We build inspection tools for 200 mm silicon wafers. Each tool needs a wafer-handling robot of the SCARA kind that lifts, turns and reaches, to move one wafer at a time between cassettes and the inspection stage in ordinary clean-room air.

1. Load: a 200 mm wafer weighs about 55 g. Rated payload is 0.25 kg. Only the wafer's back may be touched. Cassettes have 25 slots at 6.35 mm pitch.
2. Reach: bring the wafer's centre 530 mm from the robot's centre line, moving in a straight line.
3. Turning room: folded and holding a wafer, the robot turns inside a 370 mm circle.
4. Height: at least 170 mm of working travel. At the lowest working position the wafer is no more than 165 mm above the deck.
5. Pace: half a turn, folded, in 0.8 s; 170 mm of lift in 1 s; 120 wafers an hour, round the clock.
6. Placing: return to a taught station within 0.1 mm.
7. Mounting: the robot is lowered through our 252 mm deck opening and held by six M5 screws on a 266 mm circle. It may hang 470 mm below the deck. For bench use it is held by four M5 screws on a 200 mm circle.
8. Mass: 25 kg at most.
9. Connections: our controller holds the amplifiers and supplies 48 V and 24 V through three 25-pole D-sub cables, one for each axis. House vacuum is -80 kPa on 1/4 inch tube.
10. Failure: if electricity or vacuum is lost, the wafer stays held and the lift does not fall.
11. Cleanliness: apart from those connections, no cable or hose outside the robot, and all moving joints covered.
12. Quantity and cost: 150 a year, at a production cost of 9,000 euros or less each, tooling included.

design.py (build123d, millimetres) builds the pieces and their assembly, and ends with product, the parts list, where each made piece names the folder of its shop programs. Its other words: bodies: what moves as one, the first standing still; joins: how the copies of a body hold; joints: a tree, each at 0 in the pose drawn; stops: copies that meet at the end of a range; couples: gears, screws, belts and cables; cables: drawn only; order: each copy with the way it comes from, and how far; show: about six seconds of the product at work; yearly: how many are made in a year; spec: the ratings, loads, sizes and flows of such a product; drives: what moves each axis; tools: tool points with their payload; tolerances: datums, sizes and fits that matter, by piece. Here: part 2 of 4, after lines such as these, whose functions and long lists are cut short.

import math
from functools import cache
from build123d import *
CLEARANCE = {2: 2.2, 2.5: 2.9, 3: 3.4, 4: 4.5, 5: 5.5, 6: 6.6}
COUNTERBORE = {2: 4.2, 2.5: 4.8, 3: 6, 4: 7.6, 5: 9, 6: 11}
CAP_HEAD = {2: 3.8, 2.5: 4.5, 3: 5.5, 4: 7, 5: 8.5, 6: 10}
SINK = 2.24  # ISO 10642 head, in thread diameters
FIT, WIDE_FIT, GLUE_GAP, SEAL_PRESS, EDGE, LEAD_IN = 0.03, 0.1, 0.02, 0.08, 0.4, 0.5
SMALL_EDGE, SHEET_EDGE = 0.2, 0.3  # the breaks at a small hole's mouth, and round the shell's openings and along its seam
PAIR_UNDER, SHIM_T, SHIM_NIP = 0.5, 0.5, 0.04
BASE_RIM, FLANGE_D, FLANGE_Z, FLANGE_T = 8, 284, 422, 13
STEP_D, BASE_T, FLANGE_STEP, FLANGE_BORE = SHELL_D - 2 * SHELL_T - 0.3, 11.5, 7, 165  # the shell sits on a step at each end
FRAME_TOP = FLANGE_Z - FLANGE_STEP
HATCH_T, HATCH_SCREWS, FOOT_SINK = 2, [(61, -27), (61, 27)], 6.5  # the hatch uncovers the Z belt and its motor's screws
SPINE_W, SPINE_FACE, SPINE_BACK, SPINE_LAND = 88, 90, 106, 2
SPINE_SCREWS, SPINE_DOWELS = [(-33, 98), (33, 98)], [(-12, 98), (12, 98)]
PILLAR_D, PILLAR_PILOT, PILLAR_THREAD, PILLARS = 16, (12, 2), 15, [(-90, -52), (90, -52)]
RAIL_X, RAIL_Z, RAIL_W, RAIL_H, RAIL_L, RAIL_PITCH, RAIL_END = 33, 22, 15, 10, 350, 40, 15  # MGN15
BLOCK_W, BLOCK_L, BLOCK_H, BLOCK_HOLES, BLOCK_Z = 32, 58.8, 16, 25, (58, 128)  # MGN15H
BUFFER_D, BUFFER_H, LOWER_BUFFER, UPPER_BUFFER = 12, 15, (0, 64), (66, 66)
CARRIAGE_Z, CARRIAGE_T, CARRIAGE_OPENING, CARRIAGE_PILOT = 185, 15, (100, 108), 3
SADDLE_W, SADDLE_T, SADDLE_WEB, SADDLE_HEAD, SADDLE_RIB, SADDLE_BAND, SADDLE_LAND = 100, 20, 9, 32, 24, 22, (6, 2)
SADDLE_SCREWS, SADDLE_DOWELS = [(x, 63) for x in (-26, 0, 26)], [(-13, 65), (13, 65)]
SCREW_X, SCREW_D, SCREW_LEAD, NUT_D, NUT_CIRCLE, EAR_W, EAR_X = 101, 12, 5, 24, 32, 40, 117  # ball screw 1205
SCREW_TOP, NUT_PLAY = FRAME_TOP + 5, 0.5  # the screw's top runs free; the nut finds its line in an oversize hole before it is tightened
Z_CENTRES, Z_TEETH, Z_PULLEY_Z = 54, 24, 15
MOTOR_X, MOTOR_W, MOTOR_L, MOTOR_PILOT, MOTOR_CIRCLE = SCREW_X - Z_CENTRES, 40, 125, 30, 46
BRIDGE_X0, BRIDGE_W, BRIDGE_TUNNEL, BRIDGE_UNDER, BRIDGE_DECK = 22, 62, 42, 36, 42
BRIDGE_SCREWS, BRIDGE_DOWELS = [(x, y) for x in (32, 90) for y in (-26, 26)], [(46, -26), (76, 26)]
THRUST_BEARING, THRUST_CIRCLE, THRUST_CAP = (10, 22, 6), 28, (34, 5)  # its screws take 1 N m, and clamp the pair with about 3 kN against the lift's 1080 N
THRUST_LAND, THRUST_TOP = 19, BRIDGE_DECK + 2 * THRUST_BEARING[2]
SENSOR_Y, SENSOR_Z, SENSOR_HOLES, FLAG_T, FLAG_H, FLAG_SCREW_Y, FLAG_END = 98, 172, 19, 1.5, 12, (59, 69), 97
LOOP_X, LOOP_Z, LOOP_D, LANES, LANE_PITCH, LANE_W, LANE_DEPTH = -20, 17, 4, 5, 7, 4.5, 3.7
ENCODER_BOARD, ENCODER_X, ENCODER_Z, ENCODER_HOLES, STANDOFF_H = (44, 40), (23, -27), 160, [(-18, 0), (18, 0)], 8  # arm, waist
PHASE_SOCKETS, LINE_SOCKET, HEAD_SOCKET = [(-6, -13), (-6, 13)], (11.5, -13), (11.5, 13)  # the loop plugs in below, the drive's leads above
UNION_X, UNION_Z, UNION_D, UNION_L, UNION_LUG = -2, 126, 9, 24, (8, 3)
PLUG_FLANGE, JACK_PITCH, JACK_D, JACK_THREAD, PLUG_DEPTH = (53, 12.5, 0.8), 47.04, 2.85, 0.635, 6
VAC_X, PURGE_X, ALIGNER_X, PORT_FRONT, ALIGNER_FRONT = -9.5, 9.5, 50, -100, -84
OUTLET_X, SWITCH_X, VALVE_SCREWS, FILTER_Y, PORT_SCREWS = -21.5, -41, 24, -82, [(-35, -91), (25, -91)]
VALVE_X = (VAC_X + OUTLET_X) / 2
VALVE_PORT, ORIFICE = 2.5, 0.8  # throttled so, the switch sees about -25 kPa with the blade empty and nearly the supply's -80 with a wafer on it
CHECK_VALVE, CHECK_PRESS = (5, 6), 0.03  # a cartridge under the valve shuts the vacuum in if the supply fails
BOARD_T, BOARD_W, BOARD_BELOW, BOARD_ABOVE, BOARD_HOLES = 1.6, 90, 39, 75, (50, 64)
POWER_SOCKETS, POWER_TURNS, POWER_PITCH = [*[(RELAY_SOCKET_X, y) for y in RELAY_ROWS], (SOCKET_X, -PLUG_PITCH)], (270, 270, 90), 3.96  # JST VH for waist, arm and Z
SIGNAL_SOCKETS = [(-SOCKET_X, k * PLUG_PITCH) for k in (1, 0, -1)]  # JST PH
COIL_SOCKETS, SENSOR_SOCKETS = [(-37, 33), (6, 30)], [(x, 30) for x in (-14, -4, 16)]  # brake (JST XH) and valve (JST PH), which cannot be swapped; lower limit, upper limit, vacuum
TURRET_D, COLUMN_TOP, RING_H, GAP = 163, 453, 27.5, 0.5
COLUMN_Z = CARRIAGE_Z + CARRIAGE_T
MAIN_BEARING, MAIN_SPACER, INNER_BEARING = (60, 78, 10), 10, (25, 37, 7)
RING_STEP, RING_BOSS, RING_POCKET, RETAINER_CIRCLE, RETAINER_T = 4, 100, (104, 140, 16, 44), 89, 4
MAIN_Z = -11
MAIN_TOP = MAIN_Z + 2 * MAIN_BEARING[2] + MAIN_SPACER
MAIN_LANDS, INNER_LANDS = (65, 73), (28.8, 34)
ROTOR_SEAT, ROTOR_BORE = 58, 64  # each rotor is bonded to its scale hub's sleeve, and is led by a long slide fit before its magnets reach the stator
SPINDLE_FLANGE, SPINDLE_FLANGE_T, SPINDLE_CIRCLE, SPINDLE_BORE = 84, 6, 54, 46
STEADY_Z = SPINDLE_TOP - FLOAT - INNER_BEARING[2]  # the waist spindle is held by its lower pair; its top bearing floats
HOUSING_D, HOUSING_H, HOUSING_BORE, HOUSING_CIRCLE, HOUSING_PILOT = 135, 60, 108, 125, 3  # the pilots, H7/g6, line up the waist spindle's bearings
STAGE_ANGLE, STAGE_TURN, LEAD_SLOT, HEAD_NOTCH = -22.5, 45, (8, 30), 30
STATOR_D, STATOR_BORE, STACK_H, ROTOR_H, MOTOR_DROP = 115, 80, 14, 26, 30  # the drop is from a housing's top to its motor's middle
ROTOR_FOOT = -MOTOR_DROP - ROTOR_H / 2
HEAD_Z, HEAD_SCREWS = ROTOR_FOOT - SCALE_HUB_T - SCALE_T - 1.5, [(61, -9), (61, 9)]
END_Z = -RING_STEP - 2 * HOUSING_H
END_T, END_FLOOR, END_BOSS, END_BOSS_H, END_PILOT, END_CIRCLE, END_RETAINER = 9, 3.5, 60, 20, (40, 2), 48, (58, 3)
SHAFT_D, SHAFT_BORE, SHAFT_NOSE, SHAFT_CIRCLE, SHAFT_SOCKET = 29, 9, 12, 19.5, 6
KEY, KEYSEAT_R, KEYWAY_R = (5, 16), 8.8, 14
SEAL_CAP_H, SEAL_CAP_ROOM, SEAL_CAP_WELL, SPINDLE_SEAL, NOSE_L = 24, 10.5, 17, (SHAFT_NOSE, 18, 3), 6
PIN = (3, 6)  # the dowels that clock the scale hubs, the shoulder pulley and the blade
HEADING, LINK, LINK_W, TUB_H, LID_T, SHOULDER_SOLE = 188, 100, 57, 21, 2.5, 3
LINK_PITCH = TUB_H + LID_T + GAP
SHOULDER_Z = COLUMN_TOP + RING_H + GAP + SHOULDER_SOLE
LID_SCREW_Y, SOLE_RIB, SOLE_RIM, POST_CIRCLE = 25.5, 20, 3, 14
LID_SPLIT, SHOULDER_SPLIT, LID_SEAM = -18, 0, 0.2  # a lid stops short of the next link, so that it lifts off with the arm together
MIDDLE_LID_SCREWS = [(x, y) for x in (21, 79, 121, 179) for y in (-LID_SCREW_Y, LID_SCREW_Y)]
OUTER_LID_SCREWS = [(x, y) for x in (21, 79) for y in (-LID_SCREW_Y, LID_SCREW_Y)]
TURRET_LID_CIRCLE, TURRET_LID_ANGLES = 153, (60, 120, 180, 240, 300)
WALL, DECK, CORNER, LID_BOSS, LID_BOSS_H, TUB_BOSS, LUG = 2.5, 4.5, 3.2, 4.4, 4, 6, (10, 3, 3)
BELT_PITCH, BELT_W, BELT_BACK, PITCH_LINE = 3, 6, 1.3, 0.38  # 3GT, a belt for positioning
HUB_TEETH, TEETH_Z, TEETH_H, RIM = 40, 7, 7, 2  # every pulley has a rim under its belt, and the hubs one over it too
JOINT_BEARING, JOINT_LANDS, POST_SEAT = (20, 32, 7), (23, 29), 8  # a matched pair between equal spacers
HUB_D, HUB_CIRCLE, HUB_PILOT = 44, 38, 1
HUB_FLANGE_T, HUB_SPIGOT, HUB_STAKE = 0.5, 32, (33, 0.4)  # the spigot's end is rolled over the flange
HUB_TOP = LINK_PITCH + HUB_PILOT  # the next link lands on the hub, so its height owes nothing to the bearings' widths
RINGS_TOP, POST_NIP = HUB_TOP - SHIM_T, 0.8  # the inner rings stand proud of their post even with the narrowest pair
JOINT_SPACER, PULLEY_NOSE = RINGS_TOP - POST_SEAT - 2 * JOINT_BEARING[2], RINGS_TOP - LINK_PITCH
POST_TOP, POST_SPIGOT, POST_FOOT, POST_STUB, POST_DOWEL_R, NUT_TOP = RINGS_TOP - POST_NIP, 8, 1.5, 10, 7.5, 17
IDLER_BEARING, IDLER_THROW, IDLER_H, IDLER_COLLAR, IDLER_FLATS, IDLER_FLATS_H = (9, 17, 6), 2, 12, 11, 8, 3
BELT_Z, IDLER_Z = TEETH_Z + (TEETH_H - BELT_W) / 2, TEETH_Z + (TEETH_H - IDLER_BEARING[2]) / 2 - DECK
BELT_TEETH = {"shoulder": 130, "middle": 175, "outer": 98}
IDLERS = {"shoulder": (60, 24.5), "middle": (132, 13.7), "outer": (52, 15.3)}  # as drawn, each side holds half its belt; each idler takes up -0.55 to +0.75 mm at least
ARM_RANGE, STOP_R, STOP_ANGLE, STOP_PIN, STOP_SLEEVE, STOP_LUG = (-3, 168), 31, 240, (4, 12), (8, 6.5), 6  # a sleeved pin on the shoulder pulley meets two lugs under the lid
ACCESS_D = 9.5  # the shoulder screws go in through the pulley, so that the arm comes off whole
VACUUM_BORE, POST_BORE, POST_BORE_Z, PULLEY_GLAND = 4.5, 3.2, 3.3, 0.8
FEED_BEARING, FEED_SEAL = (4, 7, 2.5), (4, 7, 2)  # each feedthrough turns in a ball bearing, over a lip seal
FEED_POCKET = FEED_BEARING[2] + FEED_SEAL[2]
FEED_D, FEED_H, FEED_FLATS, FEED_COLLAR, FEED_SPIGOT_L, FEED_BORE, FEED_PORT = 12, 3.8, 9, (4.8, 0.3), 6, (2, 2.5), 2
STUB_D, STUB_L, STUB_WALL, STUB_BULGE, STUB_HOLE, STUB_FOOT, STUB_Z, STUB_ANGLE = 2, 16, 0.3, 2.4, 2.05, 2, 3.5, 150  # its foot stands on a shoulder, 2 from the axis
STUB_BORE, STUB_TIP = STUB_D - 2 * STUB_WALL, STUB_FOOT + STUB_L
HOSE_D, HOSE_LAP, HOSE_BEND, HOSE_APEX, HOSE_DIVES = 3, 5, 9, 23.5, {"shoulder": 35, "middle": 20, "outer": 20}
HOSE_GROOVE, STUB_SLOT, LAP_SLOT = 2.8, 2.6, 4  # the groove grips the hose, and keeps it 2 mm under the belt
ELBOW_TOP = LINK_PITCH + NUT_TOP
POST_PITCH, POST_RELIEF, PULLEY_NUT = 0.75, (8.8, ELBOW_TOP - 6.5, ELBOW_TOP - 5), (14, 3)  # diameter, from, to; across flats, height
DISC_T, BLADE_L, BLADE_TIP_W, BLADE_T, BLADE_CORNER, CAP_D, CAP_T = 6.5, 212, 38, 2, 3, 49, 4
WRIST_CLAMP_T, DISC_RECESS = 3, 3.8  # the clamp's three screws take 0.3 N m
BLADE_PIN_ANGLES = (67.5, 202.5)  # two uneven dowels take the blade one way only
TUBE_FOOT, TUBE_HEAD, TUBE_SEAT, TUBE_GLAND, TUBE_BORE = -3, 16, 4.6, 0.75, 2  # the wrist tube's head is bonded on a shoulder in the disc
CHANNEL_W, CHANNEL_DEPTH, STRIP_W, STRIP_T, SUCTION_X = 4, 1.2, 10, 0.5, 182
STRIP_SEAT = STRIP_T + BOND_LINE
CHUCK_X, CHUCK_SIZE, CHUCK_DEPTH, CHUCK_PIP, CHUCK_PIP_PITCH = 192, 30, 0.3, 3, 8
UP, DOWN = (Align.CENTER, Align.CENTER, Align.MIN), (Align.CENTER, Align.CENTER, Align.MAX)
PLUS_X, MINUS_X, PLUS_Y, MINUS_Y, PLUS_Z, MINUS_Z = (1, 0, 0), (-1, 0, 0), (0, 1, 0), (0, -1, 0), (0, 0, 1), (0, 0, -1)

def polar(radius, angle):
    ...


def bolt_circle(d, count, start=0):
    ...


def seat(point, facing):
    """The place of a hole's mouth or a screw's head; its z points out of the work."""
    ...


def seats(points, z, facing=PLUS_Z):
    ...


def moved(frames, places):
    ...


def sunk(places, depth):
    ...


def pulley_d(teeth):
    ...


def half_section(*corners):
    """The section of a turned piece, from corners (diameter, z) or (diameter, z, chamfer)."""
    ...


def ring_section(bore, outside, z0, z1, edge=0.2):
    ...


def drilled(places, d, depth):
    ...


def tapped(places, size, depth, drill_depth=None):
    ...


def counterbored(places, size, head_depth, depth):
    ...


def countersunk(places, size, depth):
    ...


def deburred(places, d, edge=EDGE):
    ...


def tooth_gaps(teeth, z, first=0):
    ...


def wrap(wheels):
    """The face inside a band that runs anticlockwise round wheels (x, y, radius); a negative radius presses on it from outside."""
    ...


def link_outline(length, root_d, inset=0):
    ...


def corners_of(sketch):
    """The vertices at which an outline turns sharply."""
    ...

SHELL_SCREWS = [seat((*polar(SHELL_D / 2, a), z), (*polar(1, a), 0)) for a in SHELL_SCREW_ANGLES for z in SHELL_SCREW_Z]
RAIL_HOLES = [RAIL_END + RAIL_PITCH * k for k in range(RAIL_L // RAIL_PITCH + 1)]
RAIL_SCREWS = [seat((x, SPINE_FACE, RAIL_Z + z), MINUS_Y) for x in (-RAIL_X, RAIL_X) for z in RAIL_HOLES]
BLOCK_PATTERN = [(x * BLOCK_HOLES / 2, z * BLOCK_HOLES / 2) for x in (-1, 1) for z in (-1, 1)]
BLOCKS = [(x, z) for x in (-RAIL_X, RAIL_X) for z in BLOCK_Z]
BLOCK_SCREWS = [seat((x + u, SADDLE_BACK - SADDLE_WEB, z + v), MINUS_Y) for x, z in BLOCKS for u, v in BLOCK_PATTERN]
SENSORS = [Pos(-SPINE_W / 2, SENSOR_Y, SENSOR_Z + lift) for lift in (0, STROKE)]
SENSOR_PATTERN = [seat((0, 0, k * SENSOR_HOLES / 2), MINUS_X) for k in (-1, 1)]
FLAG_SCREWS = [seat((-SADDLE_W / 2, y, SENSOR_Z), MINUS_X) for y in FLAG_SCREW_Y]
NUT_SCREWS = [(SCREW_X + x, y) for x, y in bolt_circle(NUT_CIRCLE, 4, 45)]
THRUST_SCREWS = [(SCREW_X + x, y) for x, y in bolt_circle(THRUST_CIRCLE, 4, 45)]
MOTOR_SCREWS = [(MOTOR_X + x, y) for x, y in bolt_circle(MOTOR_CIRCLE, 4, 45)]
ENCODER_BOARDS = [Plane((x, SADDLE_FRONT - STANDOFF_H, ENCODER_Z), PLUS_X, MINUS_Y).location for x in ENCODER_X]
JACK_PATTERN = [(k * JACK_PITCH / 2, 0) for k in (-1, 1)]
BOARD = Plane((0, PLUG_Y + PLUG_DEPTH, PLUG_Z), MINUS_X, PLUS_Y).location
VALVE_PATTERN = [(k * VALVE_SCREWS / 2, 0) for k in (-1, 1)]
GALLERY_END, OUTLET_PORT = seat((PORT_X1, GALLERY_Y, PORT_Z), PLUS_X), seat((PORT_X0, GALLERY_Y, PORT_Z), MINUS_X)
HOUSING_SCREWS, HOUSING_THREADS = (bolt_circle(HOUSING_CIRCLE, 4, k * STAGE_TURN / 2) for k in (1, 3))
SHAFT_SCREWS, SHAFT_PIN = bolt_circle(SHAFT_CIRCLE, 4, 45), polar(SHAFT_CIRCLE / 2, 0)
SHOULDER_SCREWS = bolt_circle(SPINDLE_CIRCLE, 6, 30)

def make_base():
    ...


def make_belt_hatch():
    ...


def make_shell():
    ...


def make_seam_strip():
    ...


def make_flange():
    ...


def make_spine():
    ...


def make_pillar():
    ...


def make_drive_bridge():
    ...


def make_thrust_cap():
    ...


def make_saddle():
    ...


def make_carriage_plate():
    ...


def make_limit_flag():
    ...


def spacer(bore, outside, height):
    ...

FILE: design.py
def make_end_cap():
    # The shim lies under the pair, so the heights of the waist spindle and its scale owe nothing to the bearings' widths.
    floor, seat_z, (pilot_d, pilot_h) = -END_FLOOR - SHIM_NIP, -END_FLOOR - 2 * INNER_BEARING[2] - SHIM_T, END_PILOT
    stage = [Rot(0, 0, STAGE_ANGLE + STAGE_TURN)]
    with BuildPart() as cap:
        revolve(half_section((STATOR_D, 0, LEAD_IN), (HOUSING_D, 0, EDGE), (HOUSING_D, -END_T, EDGE), (END_BOSS, -END_T), (END_BOSS, -END_BOSS_H, EDGE),
                             (pilot_d - FIT, -END_BOSS_H), (pilot_d - FIT, -END_BOSS_H - pilot_h, EDGE), (INNER_LANDS[1], -END_BOSS_H - pilot_h, EDGE),
                             (INNER_LANDS[1], seat_z), (INNER_BEARING[1], seat_z), (INNER_BEARING[1], floor, EDGE), (STATOR_D, floor)), Axis.Z)
        drilled(moved(stage, seats(HOUSING_THREADS, 0)), CLEARANCE[4], END_T)
        drilled(moved(stage, seats(HOUSING_SCREWS, 0)), COUNTERBORE[4], END_T)  # the screws of the housing and of the read head go in through the cap
        drilled(moved(stage, seats(HEAD_SCREWS, 0)), COUNTERBORE[3], END_T)
        tapped(seats(bolt_circle(END_CIRCLE, 4), floor) + seats(bolt_circle(END_CIRCLE, 4, 45), -END_BOSS_H, MINUS_Z), 3, 8)
    return cap.part


def make_seal_cap():
    gland, well = -SEAL_CAP_ROOM - SPINDLE_SEAL[2], -SEAL_CAP_WELL
    with BuildPart() as cap:
        revolve(half_section((END_PILOT[0], 0, LEAD_IN), (END_BOSS, 0, EDGE), (END_BOSS, -SEAL_CAP_H, EDGE), (0, -SEAL_CAP_H), (0, well), (SHAFT_NOSE + 1, well),
                             (SHAFT_NOSE + 1, gland), (SPINDLE_SEAL[1], gland), (SPINDLE_SEAL[1], -SEAL_CAP_ROOM, 0.3), (END_PILOT[0], -SEAL_CAP_ROOM)), Axis.Z)
        drilled([seat((0, 0, -SEAL_CAP_H), MINUS_Z)], 5, SEAL_CAP_H + well)
        drilled(seats(bolt_circle(END_CIRCLE, 4, 45), 0), CLEARANCE[3], SEAL_CAP_H)
    return cap.part


# Arm

POST_SCREWS, WRIST_SCREWS = bolt_circle(POST_CIRCLE, 6), bolt_circle(POST_CIRCLE, 3, 60)
HUB_SCREWS, CAP_SCREWS = bolt_circle(HUB_CIRCLE, 4), bolt_circle(HUB_CIRCLE, 4, 45)
TURRET_LID_SCREWS = [polar(TURRET_LID_CIRCLE / 2, a) for a in TURRET_LID_ANGLES]
BLADE_PINS, POST_DOWEL = [polar(HUB_CIRCLE / 2, a) for a in BLADE_PIN_ANGLES], polar(-POST_DOWEL_R, STUB_ANGLE)
STOP_SPAN = 2 * math.degrees(math.asin((STOP_SLEEVE[0] + STOP_LUG) / 4 / STOP_R))
STOP, STOP_LUGS = polar(STOP_R, STOP_ANGLE), [polar(STOP_R, STOP_ANGLE - end + k * STOP_SPAN) for end, k in zip(ARM_RANGE, (1, -1))]
DIVE_DROP = NUT_TOP + FEED_PORT - STUB_Z
DIVE_RUN = math.sqrt(DIVE_DROP * (4 * HOSE_BEND - DIVE_DROP))


def idler_screws(link):
    x, y = IDLERS[link]
    return [(x + IDLER_THROW, k * y) for k in (-1, 1)]


def floor_way(start, length, stub_angle, end):
    """A hose's way along the middle of a link's floor, and round the post's screws to a point on its stub."""
    apex, last = (Vector(length, 0) + Vector(*polar(r, stub_angle)) for r in (HOSE_APEX, end))
    with BuildLine() as way:
        if stub_angle == 180:
            Line((start, 0), last)
        else:
            FilletPolyline((start, 0), (2 * apex.X - length, 0), apex, last, radius=HOSE_BEND)
    return way.wire()


def hose_groove(link, length, stub_angle):
    """It grips the hose, is wider where the hose lies on the stub, and ends as a slot through the post's boss."""
    start, on_stub = HOSE_DIVES[link] + DIVE_RUN - HOSE_BEND + 2, lambda r: Vector(length, 0) + Vector(*polar(r, stub_angle))
    way = floor_way(start, length, stub_angle, STUB_TIP - 1)
    with BuildSketch() as groove:
        SlotArc(way, HOSE_GROOVE)
        for width, inner, outer in ((LAP_SLOT, STUB_TIP - HOSE_LAP + 1, STUB_TIP), (STUB_SLOT, 0, STUB_TIP - HOSE_LAP)):
            SlotCenterPoint(on_stub((inner + outer) / 2), on_stub(outer), width)
    return groove.sketch


def link_room(length, root_d, bosses):
    """The room inside a link: its outline less the wall and the bosses (x, y, diameter) of the lid's screws."""
    outline = link_outline(length, root_d, WALL)
    with BuildSketch() as room:
        add(outline)
        for x, y, d in bosses:
            with Locations((x, y)):
                Circle(d / 2, mode=Mode.SUBTRACT)
        fillet(corners_of(room), CORNER)
    return room.sketch


def link_tub(link, length, root_d, sole, lid_screws, stub_angle, more_bosses=()):
    """What all three links share: a tub with the boss of the next joint's post, threads for the idlers and holes for the lid and the cover."""
    lid_screws = [*lid_screws, (length + LID_SCREW_Y, 0)]
    outline, room = link_outline(length, root_d), link_room(length, root_d, [(x, y, TUB_BOSS) for x, y in lid_screws] + list(more_bosses))
    groove = hose_groove(link, length, stub_angle)
    with BuildPart() as tub:
        extrude(Pos(0, 0, -sole) * outline, TUB_H + sole)
        chamfer(tub.edges().group_by(Axis.Z)[0], EDGE)
        extrude(Pos(0, 0, DECK) * room, TUB_H, mode=Mode.SUBTRACT)
        with Locations((length, 0, DECK)):
            Cylinder(JOINT_LANDS[0] / 2, POST_SEAT - DECK, align=UP)
        drilled([Pos(length, 0, POST_SEAT)], POST_SPIGOT, POST_SEAT - POST_FOOT + 0.3)
        extrude(Pos(0, 0, STUB_Z - HOSE_D / 2) * groove, POST_SEAT, mode=Mode.SUBTRACT)
        drilled(seats(idler_screws(link), DECK), 3, DECK + sole)
        counterbored(seats(lid_screws, -sole, MINUS_Z), 2, 2.2 + sole, TUB_H + sole)  # sunk, as the links fold over each other with 0.5 between them
        deburred(seats(lid_screws, -sole, MINUS_Z), COUNTERBORE[2], SMALL_EDGE)
        drilled(seats(lid_screws, TUB_H), LID_BOSS + 0.1, LID_BOSS_H + 0.2)
    return tub.part


def hub_seat(top):
    """The recess and screws by which a link or the wrist disc sits on the hub below it."""
    drilled([seat((0, 0, 0), MINUS_Z)], HUB_D, HUB_PILOT)
    countersunk(seats(HUB_SCREWS, top), 3, top)


def elbow_seat(length, sole):
    """The screw holes and the dowel hole for an elbow's post."""
    drilled(moved([Pos(length, 0)], seats(POST_SCREWS, POST_SEAT)), CLEARANCE[2.5], POST_SEAT + sole)
    drilled(moved([Pos(length, 0)], seats([POST_DOWEL], POST_SEAT)), 2, 3.5)


def make_shoulder_link():
    tub = link_tub("shoulder", LINK, TURRET_D, SHOULDER_SOLE, [], STUB_ANGLE, [(x, y, 8) for x, y in TURRET_LID_SCREWS])
    sole = link_outline(LINK, TURRET_D, SOLE_RIM)
    with BuildPart() as link:
        add(tub)
        with BuildSketch(Plane.XY.offset(-SHOULDER_SOLE)) as pockets:
            add(sole)
            Circle(TURRET_D / 2 + 1, mode=Mode.SUBTRACT)
            Rectangle(3 * LINK, SOLE_RIB, mode=Mode.SUBTRACT)
            fillet(corners_of(pockets), 2.2)
        extrude(amount=SHOULDER_SOLE, mode=Mode.SUBTRACT)
        drilled([seat((0, 0, -SHOULDER_SOLE), MINUS_Z)], SPINDLE_FLANGE, 1)
        drilled([Pos(0, 0, DECK)], INNER_LANDS[1], DECK + SHOULDER_SOLE)
        countersunk(seats(SHOULDER_SCREWS, DECK), 4, DECK + SHOULDER_SOLE)
        elbow_seat(LINK, SHOULDER_SOLE)
        tapped(seats(TURRET_LID_SCREWS, TUB_H), 2.5, 7)
    return link.part


def make_middle_link():
    tub = link_tub("middle", 2 * LINK, LINK_W, 0, MIDDLE_LID_SCREWS, STUB_ANGLE)
    with BuildPart() as link:
        add(tub)
        hub_seat(DECK)
        drilled([Pos(0, 0, DECK)], JOINT_LANDS[1], DECK)
        elbow_seat(2 * LINK, 0)
    return link.part


def make_outer_link():
    tub = link_tub("outer", LINK, LINK_W, 0, OUTER_LID_SCREWS, 180)
    with BuildPart() as link:
        add(tub)
        hub_seat(DECK)
        drilled([Pos(0, 0, DECK)], JOINT_LANDS[1], DECK)
        tapped(moved([Location((LINK, 0, 0), (0, 0, 180))], seats(WRIST_SCREWS, POST_SEAT)), 2.5, 6.2, 6.9)
    return link.part


def joint_end(split, grow):
    """What lies under the next link, seen from the joint: the share of a link's top that its cover takes."""
    with BuildSketch() as end:
        Circle(LINK_W / 2 + GAP + grow)
        with Locations((split - grow, 0)):
            Rectangle(LINK, LINK, align=(Align.MIN, Align.CENTER))
        fillet(end.vertices().filter_by_position(Axis.Y, -LINK_W / 2 - 2, LINK_W / 2 + 2), CORNER - grow)
    return end.sketch


def top_plate(outline, screws):
    """A lid or cover, with a tapped boss for each screw that comes from below."""
    with BuildPart() as plate:
        extrude(outline, LID_T)
        chamfer(plate.faces().sort_by(Axis.Z)[-1].outer_wire().edges(), EDGE)
        for x, y in screws:
            with Locations((x, y)):
                Cylinder(LID_BOSS / 2, LID_BOSS_H, align=DOWN)
            tapped([seat((x, y, -LID_BOSS_H), MINUS_Z)], 2, 4)
    return plate.part


def link_lid(length, root_d, split, screws):
    plain = top_plate(link_outline(length, root_d) - Pos(length, 0) * joint_end(split, LID_SEAM / 2), screws)
    with BuildPart() as lid:
        add(plain)
        with GridLocations(0, FEED_FLATS + 0.1 + LUG[1], 1, 2):  # two lugs keep the feedthrough from turning
            Box(*LUG, align=DOWN)
    return lid.part


def joint_cover(root_d, split):
    """Closes a link round the next joint's hub, which is its origin."""
    plain = top_plate(Pos(-LINK, 0) * link_outline(LINK, root_d) & joint_end(split, -LID_SEAM / 2), [(LID_SCREW_Y, 0)])
    with BuildPart() as cover:
        add(plain)
        drilled([Pos(0, 0, LID_T)], HUB_D + 2 * GAP, LID_T)
    return cover.part


def make_shoulder_cover():
    return joint_cover(TURRET_D, SHOULDER_SPLIT)


def make_link_cover():
    return joint_cover(LINK_W, LID_SPLIT)


def make_shoulder_lid():
    plain = link_lid(LINK, TURRET_D, SHOULDER_SPLIT, [])
    with BuildPart() as lid:
        add(plain)
        with Locations(*STOP_LUGS):
            Cylinder(STOP_LUG / 2, LUG[2], align=DOWN)
        countersunk(seats(TURRET_LID_SCREWS, LID_T), 2.5, LID_T)
    return lid.part


def make_middle_lid():
    return link_lid(2 * LINK, LINK_W, LID_SPLIT, MIDDLE_LID_SCREWS)


def make_outer_lid():
    return link_lid(LINK, LINK_W, LID_SPLIT, OUTER_LID_SCREWS)


def hub_body(*spigot):
    """A hub, with the corners of the spigot that takes its flange."""
    teeth_top, top, bore = TEETH_Z + TEETH_H, HUB_TOP - SHIM_NIP, JOINT_BEARING[1]
    gaps = tooth_gaps(HUB_TEETH, TEETH_Z)
    with BuildPart() as hub:
        revolve(half_section(*spigot, (HUB_SPIGOT, TEETH_Z), (pulley_d(HUB_TEETH), TEETH_Z), (pulley_d(HUB_TEETH), teeth_top), (HUB_D - FIT, teeth_top, 0.3),
                             (HUB_D - FIT, top, 0.3), (bore, top, 0.3), (bore, POST_SEAT), (JOINT_LANDS[1], POST_SEAT)), Axis.Z)
        extrude(gaps, TEETH_H, mode=Mode.SUBTRACT)
        tapped(seats(HUB_SCREWS, top), 3, 7.5)
    return hub.part


def make_hub():
    (lip_d, lip_h), under = HUB_STAKE, TEETH_Z - HUB_FLANGE_T
    return hub_body((JOINT_LANDS[1], under - lip_h), (lip_d, under - lip_h), (lip_d, under), (HUB_SPIGOT, under))


def make_hub_flange():
    with BuildPart() as flange:
        Cylinder(pulley_d(HUB_TEETH) / 2 + RIM, HUB_FLANGE_T, align=UP)
        Hole((HUB_SPIGOT + 2 * WIDE_FIT) / 2)
    return flange.part


def make_joint_inner_spacer():
    return spacer(JOINT_BEARING[0] + 0.1, JOINT_LANDS[0], JOINT_SPACER)


def make_joint_outer_spacer():
    return spacer(JOINT_LANDS[1], JOINT_BEARING[1] - 0.1, JOINT_SPACER)

def seal_pocket(top, depth):
    """The corners of the pocket for a lip seal, from its mouth to the bore under it."""
    return (FEED_SEAL[1], top, 0.2), (FEED_SEAL[1], top - depth), (VACUUM_BORE, top - depth)


def stub_socket(radius, z):
    """A port toward +x, with the shoulder against which its stub is brazed."""
    drilled([seat((radius, 0, z), PLUS_X)], STUB_HOLE, radius - STUB_FOOT)
    drilled([seat((radius, 0, z), PLUS_X)], STUB_BORE, radius)


def post_section(*head):
    """A hollow post from its spigot up."""
    spigot = POST_SPIGOT - FIT
    return half_section((0, POST_FOOT), (spigot, POST_FOOT, 0.3), (spigot, POST_SEAT), (JOINT_BEARING[0], POST_SEAT, 0.3), (JOINT_BEARING[0], POST_TOP, 0.3), *head,
                        (VACUUM_BORE, POST_SEAT + 2), (POST_BORE, POST_SEAT + 2), (POST_BORE, POST_BORE_Z), (0, POST_BORE_Z))


def make_elbow_post():
    stub, (relief_d, relief_foot, relief_top) = POST_STUB - 0.02, POST_RELIEF
    with BuildPart() as post:
        revolve(post_section((stub, POST_TOP), (stub, relief_foot), (relief_d, relief_foot), (relief_d, relief_top), (stub, relief_top), (stub, ELBOW_TOP, 0.5),
                             *seal_pocket(ELBOW_TOP, FEED_POCKET)), Axis.Z)
        stub_socket(POST_SPIGOT / 2, STUB_Z)
        tapped(moved([Rot(0, 0, -STUB_ANGLE)], seats(POST_SCREWS, POST_SEAT, MINUS_Z)), 2.5, 7)
        drilled([Pos(POST_DOWEL_R, 0, POST_TOP), seat((-POST_DOWEL_R, 0, POST_SEAT), MINUS_Z)], 2, 3.5)
    return post.part


def make_wrist_post():
    with BuildPart() as post:
        revolve(post_section(*seal_pocket(POST_TOP, FEED_SEAL[2])), Axis.Z)
        stub_socket(POST_SPIGOT / 2, STUB_Z)
        drilled(seats(WRIST_SCREWS, POST_TOP), CLEARANCE[2.5], POST_TOP - POST_SEAT)
    return post.part


def make_wrist_clamp():
    with BuildPart() as clamp:
        revolve(ring_section(VACUUM_BORE, JOINT_LANDS[0], 0, WRIST_CLAMP_T), Axis.Z)
        countersunk(seats(WRIST_SCREWS, WRIST_CLAMP_T), 2.5, WRIST_CLAMP_T)
    return clamp.part


def first_gap(link, teeth):
    """The angle from a post pulley's dowel to its first tooth gap. With the arm straight, the hub has a gap at the link's far end;
    half the belt further on, at the link's root, the pulley has a gap if the belt's teeth are even in number, and a tooth if they are odd."""
    step = 360 / teeth
    return (180 - STUB_ANGLE + BELT_TEETH[link] % 2 * step / 2) % step


def post_pulley(link, teeth):
    """A pulley that is pinned to the top of a post; its nose clamps the bearings' inner rings."""
    d, top = pulley_d(teeth), TEETH_Z + TEETH_H
    flange = [(JOINT_LANDS[0], TEETH_Z - 1), (d + 2 * RIM, TEETH_Z - 1), (d + 2 * RIM, TEETH_Z)] if d + 2 * RIM > JOINT_LANDS[0] else [(JOINT_LANDS[0], TEETH_Z)]
    gaps = tooth_gaps(teeth, TEETH_Z, first_gap(link, teeth))
    with BuildPart() as pulley:
        revolve(half_section((POST_STUB, PULLEY_NOSE, 0.3), (JOINT_LANDS[0], PULLEY_NOSE, 0.2), *flange, (d, TEETH_Z), (d, top, 0.3), (POST_STUB, top, 0.3)), Axis.Z)
        extrude(gaps, TEETH_H, mode=Mode.SUBTRACT)
        drilled([seat((POST_DOWEL_R, 0, PULLEY_NOSE), MINUS_Z)], 2, 3)
    return pulley.part


def make_middle_pulley():
    return post_pulley("middle", HUB_TEETH)


def make_outer_pulley():
    return post_pulley("outer", HUB_TEETH // 2)


def make_shoulder_pulley():
    d, top, nose = pulley_d(2 * HUB_TEETH), TEETH_Z + TEETH_H, 1 - SHOULDER_SOLE
    floor, socket, gland = nose + SHAFT_SOCKET, INNER_BEARING[0] + 0.02, SHAFT_NOSE + 2.6
    gaps = tooth_gaps(2 * HUB_TEETH, TEETH_Z)
    with BuildPart() as pulley:
        revolve(half_section((socket, nose, 0.3), (INNER_LANDS[0], nose), (INNER_LANDS[0], TEETH_Z - 1), (d + 2 * RIM, TEETH_Z - 1), (d + 2 * RIM, TEETH_Z), (d, TEETH_Z), (d, top, 0.3),
                             (FEED_D, top), (FEED_D, NUT_TOP, 0.3), *seal_pocket(NUT_TOP, FEED_POCKET),
                             (VACUUM_BORE, floor + PULLEY_GLAND), (gland, floor + PULLEY_GLAND), (gland, floor), (socket, floor)), Axis.Z)
        extrude(gaps, TEETH_H, mode=Mode.SUBTRACT)
        counterbored(seats(SHAFT_SCREWS, top), 3, 3.2, top - floor)
        drilled(seats([SHAFT_PIN], top), PIN[0], top - floor)
        drilled(seats(SHOULDER_SCREWS, top), ACCESS_D, TEETH_H + 1)
        drilled(seats([STOP], top), STOP_PIN[0], TEETH_H + 1)
    return pulley.part


def make_eccentric():
    journal, collar = IDLER_BEARING[0] - GLUE_GAP, IDLER_Z
    with BuildPart() as eccentric:
        revolve(half_section((0, 0), (IDLER_COLLAR, 0, 0.2), (IDLER_COLLAR, collar), (journal, collar), (journal, IDLER_H, 0.3), (0, IDLER_H)), Axis.Z)
        with Locations((0, 0, IDLER_H)):
            with GridLocations(0, IDLER_FLATS + 2, 1, 2):
                Box(IDLER_COLLAR, 2, IDLER_FLATS_H, align=DOWN, mode=Mode.SUBTRACT)
        drilled([Pos(IDLER_THROW, 0, IDLER_H)], CLEARANCE[3], IDLER_H)
    return eccentric.part


def make_feedthrough():
    spigot, foot, (collar_d, collar_h), (bore, bore_top) = FEED_BEARING[0], -FEED_SPIGOT_L, FEED_COLLAR, FEED_BORE
    with BuildPart() as feed:
        revolve(half_section((bore, foot), (spigot, foot, LEAD_IN), (spigot, 0), (collar_d, 0), (collar_d, collar_h), (FEED_D, collar_h), (FEED_D, FEED_H, 0.3),
                             (0, FEED_H), (0, bore_top), (bore, bore_top)), Axis.Z)
        with GridLocations(0, FEED_FLATS + 2, 1, 2):
            Box(FEED_D, 2, FEED_H, align=UP, mode=Mode.SUBTRACT)
        stub_socket(FEED_D / 2, FEED_PORT)
    return feed.part


def make_wrist_tube():
    shank, head, face, top = FEED_SEAL[0], TUBE_HEAD - GLUE_GAP, DISC_T - TUBE_GLAND, DISC_T - 0.1
    with BuildPart() as tube:
        revolve(half_section((TUBE_BORE, TUBE_FOOT), (shank, TUBE_FOOT, LEAD_IN), (shank, TUBE_SEAT), (head, TUBE_SEAT, 0.2), (head, face), (shank, face), (shank, top), (TUBE_BORE, top)), Axis.Z)
    return tube.part


def make_wrist_disc():
    with BuildPart() as disc:
        revolve(half_section((0, 0), (LINK_W, 0, 0.3), (LINK_W, DISC_T, 0.3), (0, DISC_T)), Axis.Z)
        drilled([seat((0, 0, 0), MINUS_Z)], JOINT_LANDS[1], DISC_RECESS)
        drilled([Pos(0, 0, DISC_T)], TUBE_HEAD, DISC_T - TUBE_SEAT)
        drilled([Pos(0, 0, DISC_T)], TUBE_HEAD / 2, DISC_T)
        hub_seat(DISC_T)
        drilled(seats(CAP_SCREWS, DISC_T), 3, DISC_T)
        drilled(seats(BLADE_PINS, DISC_T), PIN[0], DISC_T)
    return disc.part


def blade_outline():
    return wrap([(0, 0, LINK_W / 2), *[(BLADE_L - BLADE_CORNER, k * (BLADE_TIP_W / 2 - BLADE_CORNER), BLADE_CORNER) for k in (-1, 1)]])


def make_blade():
    outline = blade_outline()
    with BuildPart() as blade:
        extrude(outline, BLADE_T)
        for width, depth in ((STRIP_W + 0.1, STRIP_SEAT), (CHANNEL_W, CHANNEL_DEPTH)):  # the vacuum channel and the seat of its cover
            with BuildSketch():
                SlotCenterPoint((SUCTION_X / 2, 0), (0, 0), width)
            extrude(amount=depth, mode=Mode.SUBTRACT)
        with BuildSketch(Plane.XY.offset(BLADE_T)):  # the wafer lies on the land and pips of this recess
            with Locations((CHUCK_X, 0)):
                RectangleRounded(CHUCK_SIZE, CHUCK_SIZE, 3)
                with GridLocations(CHUCK_PIP_PITCH, CHUCK_PIP_PITCH, 2, 2):
                    Circle(CHUCK_PIP / 2, mode=Mode.SUBTRACT)
        extrude(amount=-CHUCK_DEPTH, mode=Mode.SUBTRACT)
        drilled([Pos(SUCTION_X, 0, BLADE_T)], 2, BLADE_T)
        drilled(seats(CAP_SCREWS, BLADE_T), CLEARANCE[3], BLADE_T)
        drilled(seats(BLADE_PINS, BLADE_T), PIN[0], BLADE_T)
    return blade.part


def make_blade_strip():
    with BuildPart() as strip:
        with BuildSketch():
            SlotCenterPoint((SUCTION_X / 2, 0), (0, 0), STRIP_W)
            Circle(1.25, mode=Mode.SUBTRACT)
        extrude(amount=STRIP_T)
    return strip.part


def make_wrist_cap():
    with BuildPart() as cap:
        revolve(half_section((0, 0), (CAP_D, 0, 0.2), (CAP_D, CAP_T, 0.6), (0, CAP_T)), Axis.Z)
        countersunk(seats(CAP_SCREWS, CAP_T), 3, CAP_T)
    return cap.part


# Bought parts


def hexagon(across, z=0):
    with BuildSketch(Plane.XY.offset(z)) as shape:
        RegularPolygon(across / 2, 6, major_radius=False)
    return shape.sketch


@cache
def make_screw(standard, size, length):
    cone = (SINK - 1) * size / 2
    head = {"ISO4762": [(size, 0), (CAP_HEAD.get(size), 0), (CAP_HEAD.get(size), size, size / 10), (0, size)],
            "ISO10642": [(size, -cone), (SINK * size, 0), (0, 0)],
            "ISO7380": [(size, 0), (1.9 * size, 0), (1.9 * size, 0.1 * size), (1.5 * size, 0.38 * size), (0.9 * size, 0.55 * size), (0, 0.55 * size)],
            "ISO4026": [(size, 0), (0, 0)]}[standard]
    socket = hexagon(size * {"ISO4762": 0.8, "ISO4026": 0.5}.get(standard, 0.65), head[-1][1])
    with BuildPart() as screw:
        revolve(half_section((0, -length), (size, -length, size / 10), *head), Axis.Z)
        extrude(socket, -0.45 * size, mode=Mode.SUBTRACT)
    return screw.part


def cap_screw(size, length):
    return make_screw("ISO4762", size, length)


def flat_screw(size, length):
    return make_screw("ISO10642", size, length)


@cache
def make_dowel(d, length):
    with BuildPart() as pin:
        revolve(half_section((0, 0), (d, 0, d / 10), (d, length, d / 10), (0, length)), Axis.Z)
    return pin.part


@cache
def make_inner_ring(bore, outside, width):
    return spacer(bore, bore + 0.32 * (outside - bore), width)


@cache
def make_outer_ring(bore, outside, width):
    lip, land = bore + 0.32 * (outside - bore) + 0.3, outside - 0.32 * (outside - bore)
    with BuildPart() as ring:
        revolve(half_section((lip, 0.3), (land, 0.3), (land, 0), (outside, 0, 0.2), (outside, width, 0.2), (land, width), (land, width - 0.3), (lip, width - 0.3)), Axis.Z)
    return ring.part


def make_shim(bore, seat_d):
    with BuildPart() as shim:
        Cylinder((seat_d - WIDE_FIT) / 2, SHIM_T, align=UP)
        Hole(bore / 2)
    return shim.part


@cache
def make_o_ring(bore):
    with BuildPart() as ring:
        Torus((bore + 1) / 2, 0.5)
    return ring.part


@cache
def make_lip_seal(bore, outside, width):
    """A case with its lip, which leans toward the open air and is drawn as the shaft spreads it."""
    wall, case = (outside - bore) / 3, outside + SEAL_PRESS
    with BuildPart() as seal:
        revolve(half_section((bore, 0.8 * width), (bore, 0.5 * width), (bore + wall, 0), (case, 0), (case, width), (outside - wall, width), (outside - wall, 0.3 * width)), Axis.Z)
    return seal.part


def make_pulley_nut():
    flats = hexagon(PULLEY_NUT[0])
    with BuildPart() as nut:
        extrude(flats, PULLEY_NUT[1])
        Hole(POST_STUB / 2)
    return nut.part


def locknut(thread, outside, height, nose_d=None, nose_h=0):
    with BuildPart() as nut:
        revolve(ring_section(thread, outside, 0, height, 0.5), Axis.Z)
        if nose_d:
            revolve(ring_section(thread + 0.1, nose_d, height - 1, height + nose_h), Axis.Z)
        with PolarLocations(outside / 2, 4):
            Box(outside / 9, outside / 7, height, align=UP, mode=Mode.SUBTRACT)
    return nut.part


def make_key():
    with BuildPart() as key:
        with BuildSketch(Plane.YZ):
            SlotOverall(KEY[1], KEY[0], rotation=90)
        extrude(amount=KEY[0])
    return key.part


def belt(wheels):
    """The back of a toothed belt, lying on its pulleys' tips."""
    outside, inside = wrap([(x, y, r + BELT_BACK) for x, y, r in wheels]), wrap(wheels)
    with BuildPart() as band:
        extrude(outside, BELT_W)
        extrude(inside, BELT_W, mode=Mode.SUBTRACT)
    return band.part


def make_arm_belt(link, length, teeth):
    (x, y), idler = IDLERS[link], -IDLER_BEARING[1] / 2 - BELT_BACK
    return belt([(0, 0, pulley_d(teeth) / 2), (x, -y, idler), (length, 0, pulley_d(HUB_TEETH) / 2), (x, y, idler)])


def make_hose_stub():
    with BuildPart() as stub:
        revolve(half_section((STUB_BORE, 0), (STUB_D, 0), (STUB_D, STUB_L - 2.5), (STUB_BULGE, STUB_L - 2), (STUB_D, STUB_L), (STUB_BORE, STUB_L)), Axis.Z)
    return stub.part


def make_hose(link, length, stub_angle):
    """From the stub of a link's feedthrough, down between the belt's runs close behind the pulley, and along the floor's groove to the stub of its post."""
    high, dive, lap = STUB_Z + DIVE_DROP, HOSE_DIVES[link], STUB_TIP - HOSE_LAP
    floor = Pos(0, 0, STUB_Z) * floor_way(dive + DIVE_RUN, length, stub_angle, lap)
    with BuildPart() as hose:
        with BuildLine() as way:
            first = Line((lap, 0, high), (dive, 0, high))
            down = TangentArc(first @ 1, (dive + DIVE_RUN / 2, 0, high - DIVE_DROP / 2), tangent=PLUS_X)
            TangentArc(down @ 1, (dive + DIVE_RUN, 0, STUB_Z), tangent=down % 1)
            add(floor)
        with BuildSketch(Plane(first @ 0, z_dir=PLUS_X)):
            Circle(HOSE_D / 2)
            Circle(STUB_D / 2, mode=Mode.SUBTRACT)
        sweep(path=way.wire())
    return hose.part


def make_rail():
    with BuildPart() as rail:
        Box(RAIL_W, RAIL_H, RAIL_L, align=(Align.CENTER, Align.MAX, Align.MIN))
        with Locations(*[(k * RAIL_W / 2, -RAIL_H + 3, 0) for k in (-1, 1)]):
            Box(2, 2.5, RAIL_L, align=UP, mode=Mode.SUBTRACT)
        counterbored([seat((0, -RAIL_H, z), MINUS_Y) for z in RAIL_HOLES], 3, 4.5, RAIL_H)
    return rail.part


def make_guide_block():
    with BuildPart() as block:
        with Locations((0, -BLOCK_H, 0)):
            Box(BLOCK_W, BLOCK_H - 4, BLOCK_L, align=(Align.CENTER, Align.MIN, Align.CENTER))
        Box(RAIL_W + 0.06, 2 * RAIL_H + 0.06, BLOCK_L, mode=Mode.SUBTRACT)
        with Locations(*[(k * (RAIL_W / 2 + 0.03), -RAIL_H + 3, 0) for k in (-1, 1)]):
            Box(2, 2.44, BLOCK_L)
        drilled([seat((x, -BLOCK_H, z), MINUS_Y) for x, z in BLOCK_PATTERN], 3, 4)
    return block.part


def make_ball_screw():
    collar = THRUST_TOP + 6
    with BuildPart() as screw:
        revolve(half_section((0, Z_PULLEY_Z - 1), (8, Z_PULLEY_Z - 1, LEAD_IN), (8, BRIDGE_UNDER - 4), (THRUST_BEARING[0], BRIDGE_UNDER - 4, LEAD_IN), (THRUST_BEARING[0], THRUST_TOP),
                             (13.5, THRUST_TOP), (13.5, collar), (SCREW_D, collar), (SCREW_D, SCREW_TOP, 1), (0, SCREW_TOP)), Axis.Z)
        with Locations((3.5, 0, Z_PULLEY_Z - 1)):
            Box(1, 8, 16, align=(Align.MIN, Align.CENTER, Align.MIN), mode=Mode.SUBTRACT)
    return screw.part


def make_ball_nut():
    with BuildPart() as nut:
        Cylinder(20, 10, align=DOWN)
        Box(30, 40, 10, align=DOWN, mode=Mode.INTERSECT)
        Cylinder((NUT_D - FIT) / 2, 25, align=UP)
        Hole(SCREW_D / 2 + 0.03)
        drilled(seats(bolt_circle(NUT_CIRCLE, 4, 45), 0), CLEARANCE[4], 10)
    return nut.part


def make_z_motor():
    with BuildPart() as motor:
        with BuildSketch() as frame:
            Rectangle(MOTOR_W, MOTOR_W)
            chamfer(frame.vertices(), 2)
        extrude(amount=MOTOR_L - 25)
        with Locations((0, 0, MOTOR_L)):
            Cylinder(MOTOR_W / 2 - 1, 25, align=DOWN)  # encoder
        Cylinder(MOTOR_PILOT / 2, 2.5, align=DOWN)
        with Locations(*[(0, -MOTOR_W / 2, z) for z in (50, 80, 112)]):  # outlets of the phases, the brake and the encoder
            Box(14, 12, 12)
        drilled([Pos(0, 0, 60)], 8.06, 70)
        drilled(seats(bolt_circle(MOTOR_CIRCLE, 4, 45), 0, MINUS_Z), 4, 8)
    return motor.part


def make_z_rotor():
    with BuildPart() as shaft:
        revolve(half_section((0, -25), (8, -25, LEAD_IN), (8, 59.9), (0, 59.9)), Axis.Z)
        with Locations((-3.5, 0, -25)):
            Box(1, 8, 16, align=(Align.MAX, Align.CENTER, Align.MIN), mode=Mode.SUBTRACT)
    return shaft.part


def make_z_pulley():
    d = pulley_d(Z_TEETH)
    gaps = tooth_gaps(Z_TEETH, 1)
    with BuildPart() as pulley:
        revolve(half_section((8, 0), (d + 4, 0), (d + 4, 1), (d, 1), (d, 1 + TEETH_H), (d + 4, 1 + TEETH_H), (d + 4, 2 + TEETH_H), (16, 2 + TEETH_H), (16, 16), (8, 16)), Axis.Z)
        extrude(gaps, TEETH_H, mode=Mode.SUBTRACT)
        drilled([seat((8, 0, 12.5), PLUS_X)], 3, 8)
    return pulley.part


def make_buffer():
    with BuildPart() as buffer:
        revolve(half_section((0, -6), (4, -6), (4, 0), (BUFFER_D, 0), (BUFFER_D, BUFFER_H, 1), (0, BUFFER_H)), Axis.Z)
    return buffer.part


def make_limit_sensor():
    with BuildPart() as sensor:
        Box(3, 8, SENSOR_HOLES + 7, align=(Align.MAX, Align.CENTER, Align.CENTER))
        with Locations((0, -1, 0)):
            Box(12, 10, 7, align=(Align.MAX, Align.CENTER, Align.CENTER))
        with Locations((-6.75, -3, 0)):
            Box(4.5, 8, 7, mode=Mode.SUBTRACT)
        drilled(sunk(SENSOR_PATTERN, -3), CLEARANCE[3], 3)
    return sensor.part


def make_stator():
    with BuildPart() as stator:
        revolve(ring_section(STATOR_BORE, STATOR_D - 0.04, -STACK_H / 2, STACK_H / 2, 0.3), Axis.Z)
        revolve(ring_section(STATOR_BORE + 3, HOUSING_BORE - 2, -ROTOR_H / 2, ROTOR_H / 2, 2), Axis.Z)
    return stator.part


def make_rotor():
    with BuildPart() as rotor:
        revolve(ring_section(ROTOR_BORE, STATOR_BORE - 8, -ROTOR_H / 2, ROTOR_H / 2, 0.3), Axis.Z)
        with PolarLocations(STATOR_BORE / 2 - 2.8, 20):
            Box(4, 9.5, STACK_H + 2)
    return rotor.part


def make_read_head():
    with BuildPart() as head:
        with Locations((40, 0, 0)):
            Box(26, 10, 8.5, align=(Align.MIN, Align.CENTER, Align.MAX))
            Box(26, HEAD_NOTCH - 4, 4, align=(Align.MIN, Align.CENTER, Align.MAX))
        drilled(seats(HEAD_SCREWS, 0), CLEARANCE[3], 4)
    return head.part


def make_standoff():
    flats = hexagon(5.5)
    with BuildPart() as standoff:
        extrude(flats, STANDOFF_H)
        Cylinder(1.5, 5, align=DOWN)
        drilled([Pos(0, 0, STANDOFF_H)], 3, 6)
    return standoff.part


def make_socket(poles, pitch, depth, height, ends=3.9):
    """A keyed board header with its cable's plug in it."""
    with BuildPart() as socket:
        Box(pitch * (poles - 1) + ends, depth, height, align=UP)
        with Locations((0, depth / 2, height)):
            Box(pitch * poles / 2, 1.2, height / 2, align=DOWN, mode=Mode.SUBTRACT)
    return socket.part


def d_shape(width, height, corner, z=0):
    lean = height * math.tan(math.radians(10))
    with BuildSketch(Plane.XY.offset(z)) as shape:
        Polygon((-width / 2 + lean, -height / 2), (width / 2 - lean, -height / 2), (width / 2, height / 2), (-width / 2, height / 2), align=None)
        fillet(shape.vertices(), corner)
    return shape.sketch


def make_plug_shell():
    width, height, thickness = PLUG_FLANGE
    hood, mouth = d_shape(40.8, 9.2, 2.9), d_shape(39.8, 8.3, 2.5)
    with BuildPart() as shell:
        with BuildSketch():
            RectangleRounded(width, height, 1)
        extrude(amount=thickness)
        extrude(hood, thickness + 5.9)
        extrude(mouth, thickness + 5.9, mode=Mode.SUBTRACT)
        drilled(seats(JACK_PATTERN, thickness), 3.05, thickness)
    return shell.part


def make_plug_insert():
    body, face = d_shape(41, 10.5, 2.5), d_shape(39.8, 8.3, 2.5)
    with BuildPart() as insert:
        extrude(body, -PLUG_DEPTH)
        extrude(face, PLUG_FLANGE[2])
        for count, y in ((13, 1.42), (12, -1.42)):
            with Locations((0, y, PLUG_FLANGE[2])):
                with GridLocations(2.77, 0, count, 1):
                    Cylinder(0.5, 5, align=UP)
    return insert.part


def make_jack_screw():
    flats = hexagon(4.75)
    with BuildPart() as screw:
        extrude(flats, 5)
        Cylinder(JACK_D / 2, 5, align=DOWN)
        drilled([Pos(0, 0, 5)], JACK_D, 4)
    return screw.part


def fitting(thread, thread_l, across, hex_h, nose_d, nose_l, bore, mouth_d=None):
    flats = hexagon(across)
    with BuildPart() as body:
        extrude(flats, hex_h)
        Cylinder(thread / 2, thread_l, align=DOWN)
        Cylinder(nose_d / 2, hex_h + nose_l, align=UP)
        Hole(bore / 2)
        if mouth_d:
            drilled([Pos(0, 0, hex_h + nose_l)], mouth_d, hex_h + nose_l - 1)
    return body.part


def make_hose_union():
    reach, thickness = UNION_LUG
    with BuildPart() as union:
        with Locations((0, 0, UNION_D / 2)):
            Cylinder(UNION_D / 2, UNION_L, rotation=(90, 0, 0))
        with BuildSketch():
            SlotCenterPoint((reach / 2, 0), (reach, 0), 7)
        extrude(amount=thickness)
        drilled([seat((0, UNION_L / 2, UNION_D / 2), PLUS_Y)], LOOP_D, UNION_L)
        drilled([Pos(reach, 0, thickness)], CLEARANCE[3], thickness)
    return union.part


def make_gallery_plug():
    socket = hexagon(4)
    with BuildPart() as plug:
        revolve(half_section((0, -8), (8, -8, 0.8), (8, 0), (0, 0)), Axis.Z)
        extrude(socket, -4, mode=Mode.SUBTRACT)
    return plug.part


def make_release_collar():
    with BuildPart() as collar:
        revolve(half_section((6.4, -5), (8.5, -5), (8.5, 2), (13, 2), (13, 5, 0.8), (6.4, 5, 0.5)), Axis.Z)
    return collar.part


def can(d, height):
    """A round unit on an M5 stud."""
    flats = hexagon(min(d, 12) - 1)
    with BuildPart() as body:
        extrude(flats, 3)
        with Locations((0, 0, 3)):
            Cylinder(d / 2, height - 3, align=UP)
        Cylinder(2.5, 4, align=DOWN)
        drilled([seat((0, 0, -4), MINUS_Z)], 2, 6)
    return body.part


def make_check_valve():
    """It lets air pass downward only, toward the supply; its poppet is not drawn"""
    d, length = CHECK_VALVE
    with BuildPart() as cartridge:
        revolve(half_section((VALVE_PORT, -length), (d + CHECK_PRESS, -length, 0.3), (d + CHECK_PRESS, 0), (VALVE_PORT, 0)), Axis.Z)
    return cartridge.part


def make_valve():
    with BuildPart() as valve:
        Box(VALVE_SCREWS + 7, 15, 10, align=UP)
        Box(VALVE_SCREWS - 7, 15, 30, align=UP)
        drilled(seats(VALVE_PATTERN, 10), CLEARANCE[3], 10)
        drilled(seats([(VAC_X - VALVE_X, 0), (OUTLET_X - VALVE_X, 0)], 0, MINUS_Z), 2, 5)
    return valve.part


# Where the pieces stand

DRIVE = Pos(0, 0, COLUMN_TOP)
STAGES = [DRIVE * Location((0, 0, -RING_STEP - k * HOUSING_H), (0, 0, STAGE_ANGLE + k * STAGE_TURN)) for k in (0, 1)]  # arm, waist
MOTORS = moved(STAGES, [Pos(0, 0, -MOTOR_DROP)])
SPINDLES = DRIVE * Rot(0, 0, HEADING)
SCALES = [SPINDLES * Pos(0, 0, -RING_STEP - k * HOUSING_H + ROTOR_FOOT) for k in (0, 1)]
END = DRIVE * Pos(0, 0, END_Z)
SEAL_CAP = END * Pos(0, 0, -END_BOSS_H)
SHOULDER = Location((0, 0, SHOULDER_Z), (0, 0, HEADING))
MIDDLE = SHOULDER * Pos(LINK, 0, LINK_PITCH)
OUTER = MIDDLE * Pos(2 * LINK, 0, LINK_PITCH)
HAND = OUTER * Pos(LINK, 0, LINK_PITCH)
LINKS = {"shoulder": SHOULDER, "middle": MIDDLE, "outer": OUTER}
JOINTS = moved([MIDDLE, OUTER, HAND], [Pos(0, 0, -LINK_PITCH)])
POSTS = [joint * Rot(0, 0, a) for joint, a in zip(JOINTS, (STUB_ANGLE, STUB_ANGLE, 180))]
POST_PULLEYS = moved(POSTS[:2], [Pos(0, 0, LINK_PITCH)])
FEEDS = moved(LINKS.values(), [Pos(0, 0, NUT_TOP)])
FEED_BEARINGS = sunk(FEEDS, FEED_BEARING[2])
ECCENTRICS = [link * Pos(IDLERS[name][0], k * IDLERS[name][1], DECK) for name, link in LINKS.items() for k in (-1, 1)]
JOINT_BEARINGS = moved(JOINTS, [Pos(0, 0, POST_SEAT), Pos(0, 0, RINGS_TOP - JOINT_BEARING[2])])
MAIN_BEARINGS = moved([DRIVE], [Pos(0, 0, MAIN_Z), Pos(0, 0, MAIN_TOP - MAIN_BEARING[2])])
MAIN_SHIM = MAIN_BEARINGS[0] * Pos(0, 0, -SHIM_T)
WAIST_BEARINGS, STEADY = [END * Pos(0, 0, -END_FLOOR - k * INNER_BEARING[2]) for k in (1, 2)], DRIVE * Pos(0, 0, STEADY_Z)
THRUST_BEARINGS = [Pos(SCREW_X, 0, BRIDGE_DECK + k * THRUST_BEARING[2]) for k in (0, 1)]
Z_PULLEYS = [Pos(SCREW_X, 0, Z_PULLEY_Z), Location((MOTOR_X, 0, Z_PULLEY_Z), (0, 0, 180))]
Z_MOTOR = Pos(MOTOR_X, 0, BRIDGE_DECK)
POWER = [BOARD * Location((x, y, BOARD_T), (0, 0, turn)) for (x, y), turn in zip(POWER_SOCKETS, POWER_TURNS)]
SIGNAL = [BOARD * Location((x, y, BOARD_T), (0, 0, 90)) for x, y in SIGNAL_SOCKETS]
COILS, SENSING = (moved([BOARD], seats(row, BOARD_T)) for row in (COIL_SOCKETS, SENSOR_SOCKETS))
HEAD_INPUTS, LINE_OUTPUTS, PHASE_INPUTS, PHASE_OUTPUTS = (moved(ENCODER_BOARDS, seats([xy], BOARD_T)) for xy in (HEAD_SOCKET, LINE_SOCKET, *PHASE_SOCKETS))
POWER_PLUG_H, SIGNAL_PLUG_H, BRAKE_PLUG_H, BARB_L = 14, 8, 9.8, 11
BARBS = [OUTLET_PORT, SEAL_CAP * seat((0, 0, -SEAL_CAP_H), MINUS_Z)]


def at(place, x=0, y=0, z=0):
    return [round(v, 2) for v in (place * Pos(x, y, z)).position]


def copies(name, first, last=None):
    """The names of a piece's copies: 1 to first, or first to last."""
    return [f"{name}-{k}" for k in (range(1, first + 1) if last is None else range(first, last + 1))]


def all_at(places, piece):
    return [place * piece for place in places]


if __name__ == "__main__":
    assembly = Compound(children=[
        make_base(),  # Base-1
        make_shell(),  # Shell-1
        make_seam_strip(),  # Seam strip-1

        *all_at(SHELL_SCREWS, make_screw("ISO7380", 3, 5)),  # Shell screw
        make_belt_hatch(),  # Belt hatch-1
        *all_at(seats(HATCH_SCREWS, 0, MINUS_Z), flat_screw(3, 8)),  # Hatch screw
        Pos(0, 0, FLANGE_Z) * make_flange(),  # Flange-1
        make_spine(),  # Spine-1
        *all_at(seats(PILLARS, BASE_T), make_pillar()),  # Pillar
        *all_at(seats(SPINE_DOWELS, BASE_T - 6) + seats(SPINE_DOWELS, FRAME_TOP - 6) + seats(SADDLE_DOWELS, CARRIAGE_Z - 6) + seats(BRIDGE_DOWELS, BASE_T - 6), make_dowel(4, 12)),  # Frame dowel
        *all_at(seats(SPINE_SCREWS + PILLARS, 6.2, MINUS_Z), cap_screw(6, 16)),  # Base screw
        *all_at(seats(SPINE_SCREWS + PILLARS, FLANGE_Z + FLANGE_T - 6.2), cap_screw(6, 25)),  # Flange screw
        *all_at(seats(BRIDGE_SCREWS + PORT_SCREWS, FOOT_SINK, MINUS_Z), cap_screw(4, 12)),  # Foot screw
        *all_at([Pos(x, SPINE_FACE, RAIL_Z) for x in (-RAIL_X, RAIL_X)], make_rail()),  # Rail
        *all_at(sunk(RAIL_SCREWS, 4.5 - RAIL_H), cap_screw(3, 12)),  # Rail screw
        *all_at([Pos(x, SPINE_FACE, z) for x, z in BLOCKS], make_guide_block()),  # Guide block
        *all_at(BLOCK_SCREWS, cap_screw(3, 12)),  # Block screw
        make_saddle(),  # Saddle-1
        Pos(0, 0, CARRIAGE_Z) * make_carriage_plate(),  # Carriage plate-1
        *all_at(seats(SADDLE_SCREWS, COLUMN_Z + CARRIAGE_PILOT - 7), cap_screw(5, 20)),  # Saddle screw
        *all_at([Pos(*LOWER_BUFFER, BASE_T), Pos(*UPPER_BUFFER, COLUMN_Z)], make_buffer()),  # Buffer
        Plane((-SADDLE_W / 2 - FLAG_T, 0, SENSOR_Z), PLUS_Y, PLUS_X).location * make_limit_flag(),  # Limit flag-1
        *all_at(sunk(FLAG_SCREWS, -FLAG_T), cap_screw(3, 6)),  # Flag screw
        *all_at(SENSORS, make_limit_sensor()),  # Limit sensor
        *all_at(sunk(moved(SENSORS, SENSOR_PATTERN), -3), make_screw("ISO7380", 3, 8)),  # Sensor screw
        make_drive_bridge(),  # Drive bridge-1
        Pos(SCREW_X, 0, 0) * make_ball_screw(),  # Ball screw-1
        Pos(SCREW_X, 0, CARRIAGE_Z) * make_ball_nut(),  # Ball nut-1
        *all_at(seats(NUT_SCREWS, CARRIAGE_Z - 10, MINUS_Z), cap_screw(4, 20)),  # Nut screw
        *all_at(THRUST_BEARINGS, make_inner_ring(*THRUST_BEARING)),  # Thrust inner ring
        *all_at(THRUST_BEARINGS, make_outer_ring(*THRUST_BEARING)),  # Thrust outer ring
        Pos(SCREW_X, 0, THRUST_TOP) * make_shim(THRUST_LAND, THRUST_BEARING[1]),  # Thrust shim-1
        Pos(SCREW_X, 0, THRUST_TOP + SHIM_T) * make_thrust_cap(),  # Thrust cap-1
        *all_at(seats(THRUST_SCREWS, THRUST_TOP + SHIM_T + THRUST_CAP[1]), cap_screw(3, 12)),  # Thrust screw
        Pos(SCREW_X, 0, BRIDGE_DECK - 9) * locknut(THRUST_BEARING[0], 17, 6, 13.5, 3),  # Screw locknut-1
        Z_MOTOR * make_z_motor(),  # Z motor-1
        Z_MOTOR * make_z_rotor(),  # Z rotor-1
        *all_at(seats(MOTOR_SCREWS, BRIDGE_UNDER, MINUS_Z), cap_screw(4, 12)),  # Motor screw
        *all_at(Z_PULLEYS, make_z_pulley()),  # Z pulley
        *all_at(moved(Z_PULLEYS, [seat((7.5, 0, 12.5), PLUS_X)]), make_screw("ISO4026", 3, 4)),  # Set screw
